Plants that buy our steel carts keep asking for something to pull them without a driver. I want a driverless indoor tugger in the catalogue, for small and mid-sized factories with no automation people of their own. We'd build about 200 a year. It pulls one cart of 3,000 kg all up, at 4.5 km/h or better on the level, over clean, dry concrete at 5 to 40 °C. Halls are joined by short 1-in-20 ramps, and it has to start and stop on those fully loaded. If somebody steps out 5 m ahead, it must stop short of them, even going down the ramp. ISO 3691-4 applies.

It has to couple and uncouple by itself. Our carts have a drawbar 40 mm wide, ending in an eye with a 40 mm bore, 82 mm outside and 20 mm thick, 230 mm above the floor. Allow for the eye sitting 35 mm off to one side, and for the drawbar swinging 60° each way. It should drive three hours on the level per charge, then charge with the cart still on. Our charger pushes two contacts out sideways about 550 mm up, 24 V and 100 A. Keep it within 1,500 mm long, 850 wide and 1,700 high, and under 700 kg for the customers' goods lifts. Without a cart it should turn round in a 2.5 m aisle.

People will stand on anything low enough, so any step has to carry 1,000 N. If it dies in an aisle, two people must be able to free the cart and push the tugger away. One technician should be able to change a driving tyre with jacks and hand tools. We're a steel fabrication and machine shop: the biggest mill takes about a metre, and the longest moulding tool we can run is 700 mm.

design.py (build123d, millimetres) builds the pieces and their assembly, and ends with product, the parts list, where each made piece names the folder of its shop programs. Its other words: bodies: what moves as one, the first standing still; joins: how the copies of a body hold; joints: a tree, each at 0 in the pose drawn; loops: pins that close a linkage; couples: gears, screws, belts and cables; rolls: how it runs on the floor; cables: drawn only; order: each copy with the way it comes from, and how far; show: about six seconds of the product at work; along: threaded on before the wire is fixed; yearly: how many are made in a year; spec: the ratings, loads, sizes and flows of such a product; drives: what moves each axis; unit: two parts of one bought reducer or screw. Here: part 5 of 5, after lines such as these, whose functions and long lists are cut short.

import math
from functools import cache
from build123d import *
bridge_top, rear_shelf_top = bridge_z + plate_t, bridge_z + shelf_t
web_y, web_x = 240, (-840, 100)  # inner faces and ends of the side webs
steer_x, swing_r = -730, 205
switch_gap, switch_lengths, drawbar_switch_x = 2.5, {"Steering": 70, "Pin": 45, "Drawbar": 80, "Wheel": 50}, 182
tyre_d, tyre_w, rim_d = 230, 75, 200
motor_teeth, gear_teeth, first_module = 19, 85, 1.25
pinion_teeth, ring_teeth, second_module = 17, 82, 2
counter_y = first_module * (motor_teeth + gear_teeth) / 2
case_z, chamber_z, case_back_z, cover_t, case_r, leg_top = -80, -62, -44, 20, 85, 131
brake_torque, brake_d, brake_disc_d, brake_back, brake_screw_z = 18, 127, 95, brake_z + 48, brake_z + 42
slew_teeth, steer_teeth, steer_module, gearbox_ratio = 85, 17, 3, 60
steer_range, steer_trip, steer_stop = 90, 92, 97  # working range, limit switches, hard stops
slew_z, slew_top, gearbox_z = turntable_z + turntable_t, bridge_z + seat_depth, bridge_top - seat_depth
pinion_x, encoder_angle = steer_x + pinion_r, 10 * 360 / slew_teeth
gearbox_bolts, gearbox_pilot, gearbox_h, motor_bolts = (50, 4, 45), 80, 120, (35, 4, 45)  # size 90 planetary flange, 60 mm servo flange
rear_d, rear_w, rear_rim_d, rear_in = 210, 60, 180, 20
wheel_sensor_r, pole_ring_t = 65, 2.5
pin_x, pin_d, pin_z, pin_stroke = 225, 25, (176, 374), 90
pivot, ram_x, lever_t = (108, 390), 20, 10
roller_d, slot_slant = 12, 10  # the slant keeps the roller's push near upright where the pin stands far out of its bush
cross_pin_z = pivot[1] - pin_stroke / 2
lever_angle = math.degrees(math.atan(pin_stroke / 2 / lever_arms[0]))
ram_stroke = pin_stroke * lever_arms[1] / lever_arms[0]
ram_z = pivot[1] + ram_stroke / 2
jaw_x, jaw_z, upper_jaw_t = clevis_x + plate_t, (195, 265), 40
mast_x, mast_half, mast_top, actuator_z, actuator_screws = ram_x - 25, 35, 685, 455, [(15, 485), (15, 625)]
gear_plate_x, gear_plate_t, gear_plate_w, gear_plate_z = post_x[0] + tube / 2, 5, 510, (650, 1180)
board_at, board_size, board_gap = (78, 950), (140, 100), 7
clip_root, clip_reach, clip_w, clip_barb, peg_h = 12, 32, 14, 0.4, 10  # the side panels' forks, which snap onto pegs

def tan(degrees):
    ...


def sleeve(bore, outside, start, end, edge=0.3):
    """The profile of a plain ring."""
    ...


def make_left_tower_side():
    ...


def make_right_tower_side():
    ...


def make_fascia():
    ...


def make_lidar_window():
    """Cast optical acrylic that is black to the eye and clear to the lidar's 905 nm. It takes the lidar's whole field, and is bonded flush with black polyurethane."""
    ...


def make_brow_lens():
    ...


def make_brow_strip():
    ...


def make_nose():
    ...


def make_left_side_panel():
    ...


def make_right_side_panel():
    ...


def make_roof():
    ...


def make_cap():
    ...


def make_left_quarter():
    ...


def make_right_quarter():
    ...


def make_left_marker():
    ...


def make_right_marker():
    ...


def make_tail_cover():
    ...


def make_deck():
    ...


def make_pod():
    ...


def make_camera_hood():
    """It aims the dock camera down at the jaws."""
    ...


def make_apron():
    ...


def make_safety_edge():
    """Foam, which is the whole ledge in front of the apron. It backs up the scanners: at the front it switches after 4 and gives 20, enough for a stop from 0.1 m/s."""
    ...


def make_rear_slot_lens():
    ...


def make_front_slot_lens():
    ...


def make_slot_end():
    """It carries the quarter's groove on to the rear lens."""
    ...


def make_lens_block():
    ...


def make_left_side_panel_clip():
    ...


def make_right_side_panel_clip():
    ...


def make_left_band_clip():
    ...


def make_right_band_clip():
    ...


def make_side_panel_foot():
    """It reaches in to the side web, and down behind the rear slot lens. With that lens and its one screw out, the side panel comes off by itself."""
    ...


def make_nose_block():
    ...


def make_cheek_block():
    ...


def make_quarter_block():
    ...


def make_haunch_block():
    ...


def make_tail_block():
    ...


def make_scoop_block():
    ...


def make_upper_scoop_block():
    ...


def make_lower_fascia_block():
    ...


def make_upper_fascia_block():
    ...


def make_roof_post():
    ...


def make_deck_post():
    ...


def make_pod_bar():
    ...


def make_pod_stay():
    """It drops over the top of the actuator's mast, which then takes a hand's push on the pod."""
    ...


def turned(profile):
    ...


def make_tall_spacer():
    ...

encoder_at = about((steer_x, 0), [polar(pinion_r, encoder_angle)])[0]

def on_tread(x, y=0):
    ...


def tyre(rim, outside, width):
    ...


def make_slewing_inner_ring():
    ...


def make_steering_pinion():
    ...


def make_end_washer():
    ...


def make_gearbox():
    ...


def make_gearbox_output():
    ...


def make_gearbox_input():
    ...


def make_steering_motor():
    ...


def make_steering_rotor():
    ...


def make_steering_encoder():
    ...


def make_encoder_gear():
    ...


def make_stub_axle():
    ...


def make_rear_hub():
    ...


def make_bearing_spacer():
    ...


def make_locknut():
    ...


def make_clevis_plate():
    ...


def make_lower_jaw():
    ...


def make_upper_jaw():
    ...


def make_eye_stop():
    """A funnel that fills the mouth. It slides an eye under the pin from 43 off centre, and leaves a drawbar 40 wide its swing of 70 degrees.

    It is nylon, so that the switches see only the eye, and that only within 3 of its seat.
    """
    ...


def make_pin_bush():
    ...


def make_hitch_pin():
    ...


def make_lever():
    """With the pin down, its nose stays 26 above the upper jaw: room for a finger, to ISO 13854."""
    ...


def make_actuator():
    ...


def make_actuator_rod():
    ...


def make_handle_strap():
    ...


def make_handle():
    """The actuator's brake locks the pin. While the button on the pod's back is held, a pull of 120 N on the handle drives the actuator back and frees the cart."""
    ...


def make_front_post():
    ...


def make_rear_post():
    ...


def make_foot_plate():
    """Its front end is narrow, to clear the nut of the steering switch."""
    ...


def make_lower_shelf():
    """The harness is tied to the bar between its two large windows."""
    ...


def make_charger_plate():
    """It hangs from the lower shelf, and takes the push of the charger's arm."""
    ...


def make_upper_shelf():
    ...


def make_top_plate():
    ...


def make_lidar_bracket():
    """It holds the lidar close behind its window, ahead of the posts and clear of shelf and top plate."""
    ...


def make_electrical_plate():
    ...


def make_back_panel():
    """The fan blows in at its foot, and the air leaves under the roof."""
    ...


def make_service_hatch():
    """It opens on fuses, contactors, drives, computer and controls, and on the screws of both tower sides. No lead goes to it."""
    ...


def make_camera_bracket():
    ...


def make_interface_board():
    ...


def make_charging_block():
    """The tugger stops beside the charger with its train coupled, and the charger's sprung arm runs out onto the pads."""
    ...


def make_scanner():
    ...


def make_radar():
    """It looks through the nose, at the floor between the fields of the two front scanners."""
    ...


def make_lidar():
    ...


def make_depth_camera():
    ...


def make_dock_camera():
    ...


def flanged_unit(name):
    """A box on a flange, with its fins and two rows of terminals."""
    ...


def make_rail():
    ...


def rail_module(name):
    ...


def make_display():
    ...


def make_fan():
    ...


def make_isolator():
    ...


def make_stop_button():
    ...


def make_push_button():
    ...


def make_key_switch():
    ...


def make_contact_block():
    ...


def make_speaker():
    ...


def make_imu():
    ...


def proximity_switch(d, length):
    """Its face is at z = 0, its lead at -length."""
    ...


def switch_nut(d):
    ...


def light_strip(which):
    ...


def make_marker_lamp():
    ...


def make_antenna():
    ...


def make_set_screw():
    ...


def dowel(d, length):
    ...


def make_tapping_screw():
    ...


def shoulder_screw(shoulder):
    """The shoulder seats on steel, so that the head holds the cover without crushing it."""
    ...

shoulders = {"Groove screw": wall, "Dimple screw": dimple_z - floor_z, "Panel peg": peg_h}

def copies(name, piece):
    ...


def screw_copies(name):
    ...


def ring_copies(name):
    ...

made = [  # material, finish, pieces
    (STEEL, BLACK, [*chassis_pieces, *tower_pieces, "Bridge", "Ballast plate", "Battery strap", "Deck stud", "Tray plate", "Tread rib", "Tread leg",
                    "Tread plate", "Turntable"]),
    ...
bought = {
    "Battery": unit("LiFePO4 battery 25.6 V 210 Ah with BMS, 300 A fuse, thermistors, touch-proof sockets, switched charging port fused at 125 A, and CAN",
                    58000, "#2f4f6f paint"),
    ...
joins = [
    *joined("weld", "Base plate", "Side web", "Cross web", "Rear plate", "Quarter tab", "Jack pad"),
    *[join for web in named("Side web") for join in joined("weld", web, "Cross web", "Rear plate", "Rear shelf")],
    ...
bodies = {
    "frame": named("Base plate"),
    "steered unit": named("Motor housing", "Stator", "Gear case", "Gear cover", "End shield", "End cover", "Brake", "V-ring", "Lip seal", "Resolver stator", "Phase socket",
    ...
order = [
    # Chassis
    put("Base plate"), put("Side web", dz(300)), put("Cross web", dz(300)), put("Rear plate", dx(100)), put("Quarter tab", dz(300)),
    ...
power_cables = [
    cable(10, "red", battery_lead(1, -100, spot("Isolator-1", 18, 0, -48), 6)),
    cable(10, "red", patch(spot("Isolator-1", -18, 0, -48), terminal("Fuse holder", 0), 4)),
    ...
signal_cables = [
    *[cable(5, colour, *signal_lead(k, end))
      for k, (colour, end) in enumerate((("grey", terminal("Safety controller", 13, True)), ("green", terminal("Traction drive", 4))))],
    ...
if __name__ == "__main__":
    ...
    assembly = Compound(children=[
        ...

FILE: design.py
        *copies("Slewing inner ring", make_slewing_inner_ring()),  # Slewing inner ring
        *screw_copies("Outer ring screw"),  # Outer ring screw
        *screw_copies("Inner ring screw"),  # Inner ring screw
        *copies("Gearbox", make_gearbox()),  # Gearbox
        *copies("Gearbox output", make_gearbox_output()),  # Gearbox output
        *copies("Gearbox input", make_gearbox_input()),  # Gearbox input
        *copies("Hub screw", make_set_screw()),  # Hub screw
        *screw_copies("Gearbox screw"),  # Gearbox screw
        *copies("Steering pinion", make_steering_pinion()),  # Steering pinion
        *copies("End washer", make_end_washer()),  # End washer
        *screw_copies("Pinion screw"),  # Pinion screw
        *copies("Steering motor", make_steering_motor()),  # Steering motor
        *copies("Steering rotor", make_steering_rotor()),  # Steering rotor
        *screw_copies("Motor screw"),  # Motor screw
        *copies("Steering encoder", make_steering_encoder()),  # Steering encoder
        *copies("Encoder gear", make_encoder_gear()),  # Encoder gear
        *screw_copies("Encoder screw"),  # Encoder screw
        *copies("Steering switch", proximity_switch(12, switch_lengths["Steering"])),  # Steering switch
        *copies("Steering switch nut", switch_nut(12)),  # Steering switch nut
        *copies("Stub axle", make_stub_axle()),  # Stub axle
        *copies("Rear hub", make_rear_hub()),  # Rear hub
        *copies("Bearing spacer", make_bearing_spacer()),  # Bearing spacer
        *copies("Rear tyre", tyre(rear_rim_d, rear_d, rear_w)),  # Rear tyre
        *copies("Locknut", make_locknut()),  # Locknut
        *screw_copies("Axle screw"),  # Axle screw
        *copies("Pole ring", turned(sleeve(116, 144, 0, pole_ring_t))),  # Pole ring
        *copies("Wheel sensor", proximity_switch(12, switch_lengths["Wheel"])),  # Wheel sensor
        *copies("Wheel sensor nut", switch_nut(12)),  # Wheel sensor nut
        *copies("Clevis plate", make_clevis_plate()),  # Clevis plate
        *copies("Lower jaw", make_lower_jaw()),  # Lower jaw
        *copies("Upper jaw", make_upper_jaw()),  # Upper jaw
        *copies("Eye stop", make_eye_stop()),  # Eye stop
        *screw_copies("Eye stop screw"),  # Eye stop screw
        *copies("Pin bush", make_pin_bush()),  # Pin bush
        *screw_copies("Clevis bolt"),  # Clevis bolt
        *copies("Drawbar switch", proximity_switch(12, switch_lengths["Drawbar"])),  # Drawbar switch
        *copies("Drawbar switch nut", switch_nut(12)),  # Drawbar switch nut
        *copies("Hitch pin", make_hitch_pin()),  # Hitch pin
        *copies("Cross pin", dowel(8, 24)),  # Cross pin
        *copies("Roller", turned(sleeve(8.03, roller_d, 0, lever_t))),  # Roller
        *copies("Handle strap", make_handle_strap()),  # Handle strap
        *copies("Handle", make_handle()),  # Handle
        *screw_copies("Handle screw"),  # Handle screw
        *copies("Lever", make_lever()),  # Lever
        *copies("Lever bush", turned(sleeve(12.05, 14, 0, lever_t))),  # Lever bush
        *copies("Pivot pin", dowel(12, 28)),  # Pivot pin
        *copies("Actuator", make_actuator()),  # Actuator
        *copies("Actuator rod", make_actuator_rod()),  # Actuator rod
        *copies("Rod pin", turned(sleeve(4.5, 8.06, 0, 20, 0.6))),  # Rod pin
        *screw_copies("Actuator screw"),  # Actuator screw
        *copies("Pin switch", proximity_switch(12, switch_lengths["Pin"])),  # Pin switch
        *copies("Pin switch nut", switch_nut(12)),  # Pin switch nut
        *copies("Foot plate", make_foot_plate()),  # Foot plate
        *screw_copies("Foot bolt"),  # Foot bolt
        *copies("Front post", make_front_post()),  # Front post
        *copies("Rear post", make_rear_post()),  # Rear post
        *copies("Lower shelf", make_lower_shelf()),  # Lower shelf
        *copies("Upper shelf", make_upper_shelf()),  # Upper shelf
        *copies("Top plate", make_top_plate()),  # Top plate
        *copies("Charger plate", make_charger_plate()),  # Charger plate
        *copies("Charging block", make_charging_block()),  # Charging block
        *screw_copies("Charging block screw"),  # Charging block screw
        *copies("Front rivet nut", turned(sleeve(6, 9, -15, 0))),  # Front rivet nut
        *copies("Rear rivet nut", turned(sleeve(6, 9, -15, 0))),  # Rear rivet nut
        *copies("Electrical plate", make_electrical_plate()),  # Electrical plate
        *screw_copies("Plate screw"),  # Plate screw
        *copies("Traction drive", flanged_unit("Traction drive")),  # Traction drive
        *copies("Steering drive", flanged_unit("Steering drive")),  # Steering drive
        *copies("Contactor", flanged_unit("Contactor")),  # Contactor
        *copies("Fuse holder", flanged_unit("Fuse holder")),  # Fuse holder
        *copies("Steering contactor", flanged_unit("Steering contactor")),  # Steering contactor
        *copies("Computer", flanged_unit("Computer")),  # Computer
        *screw_copies("Unit screw"),  # Unit screw
        *copies("Brake resistor", flanged_unit("Brake resistor")),  # Brake resistor
        *screw_copies("Resistor screw"),  # Resistor screw
        *copies("Rail", make_rail()),  # Rail
        *screw_copies("Rail screw"),  # Rail screw
        *copies("Converter", rail_module("Converter")),  # Converter
        *copies("Terminal block", rail_module("Terminal block")),  # Terminal block
        *copies("Safety controller", rail_module("Safety controller")),  # Safety controller
        *copies("Ethernet switch", rail_module("Ethernet switch")),  # Ethernet switch
        *copies("Buffer", rail_module("Buffer")),  # Buffer
        *copies("Standoff", turned(sleeve(3, 4.2, 0, gear_plate_t + board_gap, 0.05))),  # Standoff
        *copies("Interface board", make_interface_board()),  # Interface board
        *screw_copies("Board screw"),  # Board screw
        *copies("Back panel", make_back_panel()),  # Back panel
        *screw_copies("Panel screw"),  # Panel screw
        *copies("Hatch nut", turned([(5, -0.9), (6.4, -0.9), (6.4, 0), (8.7, 0), (8.7, 2), (5, 2)])),  # Hatch nut
        *copies("Service hatch", make_service_hatch()),  # Service hatch
        *screw_copies("Hatch screw"),  # Hatch screw
        *copies("Display", make_display()),  # Display
        *copies("Fan", make_fan()),  # Fan
        *copies("Isolator", make_isolator()),  # Isolator
        *screw_copies("Fitting screw"),  # Fitting screw
        *copies("Push button", make_push_button()),  # Push button
        *copies("Button contacts", make_contact_block()),  # Button contacts
        *copies("Key switch", make_key_switch()),  # Key switch
        *copies("Key contacts", make_contact_block()),  # Key contacts
        *copies("Stop button", make_stop_button()),  # Stop button
        *copies("Stop contacts", make_contact_block()),  # Stop contacts
        *copies("Scanner", make_scanner()),  # Scanner
        *screw_copies("Scanner screw"),  # Scanner screw
        *copies("Rear scanner", make_scanner()),  # Rear scanner
        *screw_copies("Rear scanner screw"),  # Rear scanner screw
        *copies("Radar", make_radar()),  # Radar
        *screw_copies("Radar screw"),  # Radar screw
        *copies("Lidar bracket", make_lidar_bracket()),  # Lidar bracket
        *screw_copies("Lidar bracket screw"),  # Lidar bracket screw
        *copies("Lidar", make_lidar()),  # Lidar
        *screw_copies("Lidar screw"),  # Lidar screw
        *copies("Antenna", make_antenna()),  # Antenna
        *copies("IMU", make_imu()),  # IMU
        *screw_copies("IMU screw"),  # IMU screw
        *copies("Camera bracket", make_camera_bracket()),  # Camera bracket
        *copies("Depth camera", make_depth_camera()),  # Depth camera
        *screw_copies("Camera screw"),  # Camera screw
        *screw_copies("Bracket screw"),  # Bracket screw
        *copies("Dock camera", make_dock_camera()),  # Dock camera
        *copies("Camera hood", make_camera_hood()),  # Camera hood
        *copies("Speaker", make_speaker()),  # Speaker
        *copies("Safety edge", make_safety_edge()),  # Safety edge
        *copies("Apron", make_apron()),  # Apron
        *copies("Nose", make_nose()),  # Nose
        *copies("Fascia", make_fascia()),  # Fascia
        *copies("Lidar window", make_lidar_window()),  # Lidar window
        *copies("Brow lens", make_brow_lens()),  # Brow lens
        *copies("Brow strip", make_brow_strip()),  # Brow strip
        *copies("Cap", make_cap()),  # Cap
        *copies("Roof", make_roof()),  # Roof
        *copies("Left tower side", make_left_tower_side()),  # Left tower side
        *copies("Right tower side", make_right_tower_side()),  # Right tower side
        *copies("Left side panel", make_left_side_panel()),  # Left side panel
        *copies("Right side panel", make_right_side_panel()),  # Right side panel
        *copies("Left quarter", make_left_quarter()),  # Left quarter
        *copies("Right quarter", make_right_quarter()),  # Right quarter
        *copies("Left marker", make_left_marker()),  # Left marker
        *copies("Right marker", make_right_marker()),  # Right marker
        *copies("Tail cover", make_tail_cover()),  # Tail cover
        *copies("Deck", make_deck()),  # Deck
        *copies("Tall spacer", make_tall_spacer()),  # Tall spacer
        *screw_copies("Apron screw"),  # Apron screw
        *copies("Dimple screw", shoulder_screw(shoulders["Dimple screw"])),  # Dimple screw
        *copies("Front slot lens", make_front_slot_lens()),  # Front slot lens
        *copies("Rear slot lens", make_rear_slot_lens()),  # Rear slot lens
        *copies("Front light strip", light_strip("front")),  # Front light strip
        *copies("Rear light strip", light_strip("rear")),  # Rear light strip
        *copies("Slot end", make_slot_end()),  # Slot end
        *copies("Lens block", make_lens_block()),  # Lens block
        *copies("Lens screw", make_tapping_screw()),  # Lens screw
        *copies("Marker lamp", make_marker_lamp()),  # Marker lamp
        *copies("Groove screw", shoulder_screw(shoulders["Groove screw"])),  # Groove screw
        *screw_copies("Deck screw"),  # Deck screw
        *copies("Deck post", make_deck_post()),  # Deck post
        *copies("Pod", make_pod()),  # Pod
        *copies("Pod stay", make_pod_stay()),  # Pod stay
        *copies("Pod bar", make_pod_bar()),  # Pod bar
        *copies("Pod insert", turned(sleeve(5, 6, -8, 0, 0.05))),  # Pod insert
        *screw_copies("Pod screw"),  # Pod screw
        *copies("Roof post", make_roof_post()),  # Roof post
        *copies("Roof insert", turned(sleeve(5, 6, -8, 0, 0.05))),  # Roof insert
        *screw_copies("Roof screw"),  # Roof screw
        *copies("Left side panel clip", make_left_side_panel_clip()),  # Left side panel clip
        *copies("Right side panel clip", make_right_side_panel_clip()),  # Right side panel clip
        *copies("Left band clip", make_left_band_clip()),  # Left band clip
        *copies("Right band clip", make_right_band_clip()),  # Right band clip
        *copies("Panel peg", shoulder_screw(peg_h)),  # Panel peg
        *copies("Side panel foot", make_side_panel_foot()),  # Side panel foot
        *screw_copies("Side panel screw"),  # Side panel screw
        *copies("Nose block", make_nose_block()),  # Nose block
        *copies("Cheek block", make_cheek_block()),  # Cheek block
        *copies("Quarter block", make_quarter_block()),  # Quarter block
        *copies("Haunch block", make_haunch_block()),  # Haunch block
        *copies("Tail block", make_tail_block()),  # Tail block
        *copies("Scoop block", make_scoop_block()),  # Scoop block
        *copies("Upper scoop block", make_upper_scoop_block()),  # Upper scoop block
        *copies("Lower fascia block", make_lower_fascia_block()),  # Lower fascia block
        *copies("Upper fascia block", make_upper_fascia_block()),  # Upper fascia block
        *screw_copies("Nose block screw"),  # Nose block screw
        *screw_copies("Cheek block screw"),  # Cheek block screw
        *screw_copies("Quarter block screw"),  # Quarter block screw
        *screw_copies("Haunch block screw"),  # Haunch block screw
        *screw_copies("Tail block screw"),  # Tail block screw
        *screw_copies("Scoop block screw"),  # Scoop block screw
        *screw_copies("Upper scoop block screw"),  # Upper scoop block screw
        *screw_copies("Lower fascia block screw"),  # Lower fascia block screw
        *screw_copies("Upper fascia block screw"),  # Upper fascia block screw
        *ring_copies("Wheel bearing inner"),  # Wheel bearing inner
        *ring_copies("Wheel bearing outer"),  # Wheel bearing outer
        *ring_copies("Front rotor bearing inner"),  # Front rotor bearing inner
        *ring_copies("Front rotor bearing outer"),  # Front rotor bearing outer
        *ring_copies("Rear rotor bearing inner"),  # Rear rotor bearing inner
        *ring_copies("Rear rotor bearing outer"),  # Rear rotor bearing outer
        *ring_copies("Pinion bearing inner"),  # Pinion bearing inner
        *ring_copies("Pinion bearing outer"),  # Pinion bearing outer
        *ring_copies("Cover bearing inner"),  # Cover bearing inner
        *ring_copies("Cover bearing outer"),  # Cover bearing outer
        *ring_copies("Inboard bearing inner"),  # Inboard bearing inner
        *ring_copies("Inboard bearing outer"),  # Inboard bearing outer
        *ring_copies("Outboard bearing inner"),  # Outboard bearing inner
        *ring_copies("Outboard bearing outer"),  # Outboard bearing outer
    ])

steer_at, hinge_y = [steer_x, 0, tyre_d / 2], [0, -1, 0]
product = {
    "name": "Autonomous tugger, 3 t",
    "yearly": 200,
    "pieces": {**{name: {"folder": name.lower().replace(" ", "_").replace("-", "_"), "material": material, "finish": finish}
                  for material, finish, names in made for name in names}, **bought},
    "bodies": bodies,
    "joins": joins,
    "joints": [
        {"name": "steering", "type": "hinge", "on": "frame", "moves": "steered unit", "at": [steer_x, 0, slew_z + 20], "axis": [0, 0, 1], "range": [-steer_range, steer_range]},
        {"name": "steering pinion", "type": "hinge", "on": "frame", "moves": "steering pinion", "at": [pinion_x, 0, bridge_top + 15], "axis": [0, 0, 1]},
        {"name": "steering rotor", "type": "hinge", "on": "frame", "moves": "steering rotor", "at": [pinion_x, 0, bridge_top + gearbox_h], "axis": [0, 0, 1]},
        {"name": "encoder gear", "type": "hinge", "on": "frame", "moves": "encoder gear", "at": [*encoder_at, bridge_top], "axis": [0, 0, 1]},
        {"name": "traction", "type": "hinge", "on": "steered unit", "moves": "drive wheel", "at": steer_at, "axis": hinge_y},
        {"name": "countershaft", "type": "hinge", "on": "steered unit", "moves": "countershaft", "at": [steer_x, chamber_z, tyre_d / 2 + counter_y], "axis": hinge_y},
        {"name": "traction rotor", "type": "hinge", "on": "steered unit", "moves": "traction rotor", "at": steer_at, "axis": hinge_y},
        *[{"name": name, "type": "hinge", "on": "frame", "moves": name, "at": [0, side * (web_y + rear_in + rear_w / 2), rear_d / 2], "axis": hinge_y}
          for name, side in (("left wheel", -1), ("right wheel", 1))],
        {"name": "hitch actuator", "type": "slide", "on": "frame", "moves": "ram", "at": [ram_x, 0, actuator_z], "axis": [0, 0, -1], "range": [0, ram_stroke]},
        {"name": "hitch lever", "type": "hinge", "on": "frame", "moves": "lever", "at": [pivot[0], 0, pivot[1]], "axis": hinge_y, "range": [0, 2 * lever_angle]},
        {"name": "hitch pin", "type": "slide", "on": "frame", "moves": "hitch pin", "at": [pin_x, 0, jaw_z[1]], "axis": [0, 0, 1], "range": [0, pin_stroke]}],
    "couples": [
        {"follows": "steering pinion", "drive": "steering", "ratio": -slew_teeth / steer_teeth, "between": ["Steering pinion-1", "Slewing outer ring-1"]},
        {"follows": "steering rotor", "drive": "steering pinion", "ratio": gearbox_ratio, "between": ["Gearbox input-1", "Gearbox output-1"], "unit": True},
        {"follows": "encoder gear", "drive": "steering", "ratio": -slew_teeth / steer_teeth, "between": ["Encoder gear-1", "Slewing outer ring-1"]},
        {"follows": "countershaft", "drive": "traction", "ratio": ring_teeth / pinion_teeth, "between": ["Countershaft-1", "Ring gear-1"]},
        {"follows": "traction rotor", "drive": "countershaft", "ratio": -gear_teeth / motor_teeth, "between": ["Rotor shaft-1", "Counter gear-1"]}],
    "loops": [{"between": ["lever", body], "type": "slot", "at": [x, 0, z], "axis": hinge_y, "along": [1, 0, -tan(lever_angle + slant)]}
              for body, x, z, slant in (("ram", ram_x, ram_z, 0), ("hitch pin", pin_x, cross_pin_z, slot_slant))],
    "drives": [
        {"joint": "traction", "by": ["Stator-1", "Rotor-1"], "rated": 140, "peak": 280, "speed": 834, "brake": True},
        {"joint": "steering", "by": ["Steering motor-1", "Steering rotor-1"], "rated": 150, "peak": 300, "speed": 60},
        {"joint": "hitch actuator", "by": ["Actuator-1", "Actuator rod-1"], "rated": 500, "peak": 750, "speed": 25, "brake": True}],
    "rolls": {"along": [-1, 0, 0], "wheels": [["traction", "Drive tyre-1"], ["left wheel", "Rear tyre-1"], ["right wheel", "Rear tyre-2"]], "driven_by": "traction"},
    # Rails
    #   Battery, 25.6 V, 210 Ah, fused inside, with touch-proof plugs: isolator, 200 A fuse and contactor, 35 mm2, to the traction drive (120 A, 240 peak).
    #     When the battery is full or cut off, the drive's chopper feeds the brake resistor: 120 A at 30 V, 16 mm2, 3.5 kJ in a laden stop.
    #   Steering: from the isolator through a 40 A fuse and a contactor of its own, 6 mm2, to the steering drive (25 A, 60 peak).
    #   Charging block, 100 A: 35 mm2 to the battery's switched port, fused at 125 A, so the pads are dead away from the charger.
    #   Control, 24 V, 20 A: from the isolator through a 30 A fuse and the converter to the fused terminal block,
    #     for computer, display, switch, safety controller, board, buffer and the logic of both drives.
    #     Each drive precharges its capacitors from that supply, and its contactor closes only when they are full.
    #   Traction brake, 24 V, 1.3 A: from the traction drive's output through two relay contacts of the safety controller, one in each lead.
    #   Rescue, 24 V, two circuits of 2 A from the buffer's own cells:
    #     the key switch, while it is held, feeds the safety controller, which lifts the traction brake only under 0.3 m/s and with no stop button latched;
    #     the button on the pod, while it is held, lifts the hitch actuator's brake alone, so a cart is uncoupled with the train braked.
    # Drivers and inputs, each with a cable of its own
    #   Traction drive: three phases (35 mm2, rated for torsion), resolver and brake resistor. Steering drive: servo and its encoder.
    #   Safety controller: three stop buttons, start, reset and mode buttons, key switch, bumper, three scanners, radar, two steering limit switches,
    #     a speed sensor on each rear wheel, the steering encoder, both contactors, STO of both drives and the traction brake.
    #     Each safety device's lead has a coded plug there, which fits only its own socket.
    #     It closes the hitch actuator's leads only while the rear field is clear.
    #   Interface board: hitch actuator (3.2 A bridge) and, on a switch of its own, that actuator's brake (0.33 A); pin and drawbar switches, fan,
    #     slot lights, brow light and markers. The pin comes down only while a drawbar switch sees an eye.
    #   CAN runs from the battery through both drives and the board to the computer.
    #   Computer: depth camera, IMU, antenna, speakers and display; through the switch, lidar, dock camera and safety controller.
    # Speeds and stops, to ISO 3691-4
    #   1.67 m/s solo, 1.39 m/s with a cart (1.0 down a fall), 0.5 m/s in bends (beyond 10 degrees of steering, 2 with a cart), 0.1 m/s in reverse.
    #     The fields follow speed, direction and steering angle: 2.4 m on the level, and the whole 5 m with a cart on a fall.
    #   A scanner or the radar: a watched ramp of 0.8 m/s2 (SS1), then STO and the brake. Laden on a fall the motor can't keep that ramp, and the brake takes over.
    #     In a turn the ramp is 0.4 m/s2, and the fields cover the corners and flanks that sweep.
    #   The fields are cut back only to dock, at 0.1 m/s: a stop then takes 12 mm of the 16 that the bumper gives after it has switched.
    #   A stop button, the bumper, or a ramp that isn't kept: traction STO, main contactor and brake contacts open at once.
    #     The brake alone stops and holds the laden train on a fall of 5 %, with the tyre rolling. The steering stays on until the wheel stands, 6 s at most.
    "cables": power_cables + signal_cables,
    "order": order,
    "show": [{"light": True, "seconds": 0.5}, {"move": {"hitch actuator": ram_stroke}, "seconds": 1}, {"move": {"traction": -150}, "seconds": 1},
             {"move": {"hitch actuator": 0}, "seconds": 1}, {"move": {"traction": 360}, "seconds": 1.5}, {"move": {"steering": 50}, "seconds": 0.7},
             {"move": {"steering": -50}, "seconds": 1}, {"move": {"steering": 0}, "seconds": 0.7}],
    "spec": {"size": [1310, 735, 1530], "grams": 550000,
             "volts": 24, "watts": 2600,
             "loads": [{"on": "Hitch pin-1", "newtons": 2400, "way": [1, 0, 0], "at": [pin_x, 0, sum(jaw_z) / 2]},
                       {"on": "Hitch pin-1", "newtons": 2800, "way": [-1, 0, 0], "at": [pin_x, 0, sum(jaw_z) / 2]},  # the train's push on the brake
                       {"joint": "traction", "newton_metres": round(brake_torque * gear_teeth / motor_teeth * ring_teeth / pinion_teeth)},
                       {"on": "Tread plate-1", "newtons": 1000, "way": [0, 0, -1], "at": list(on_tread(-60, -260))}]}}
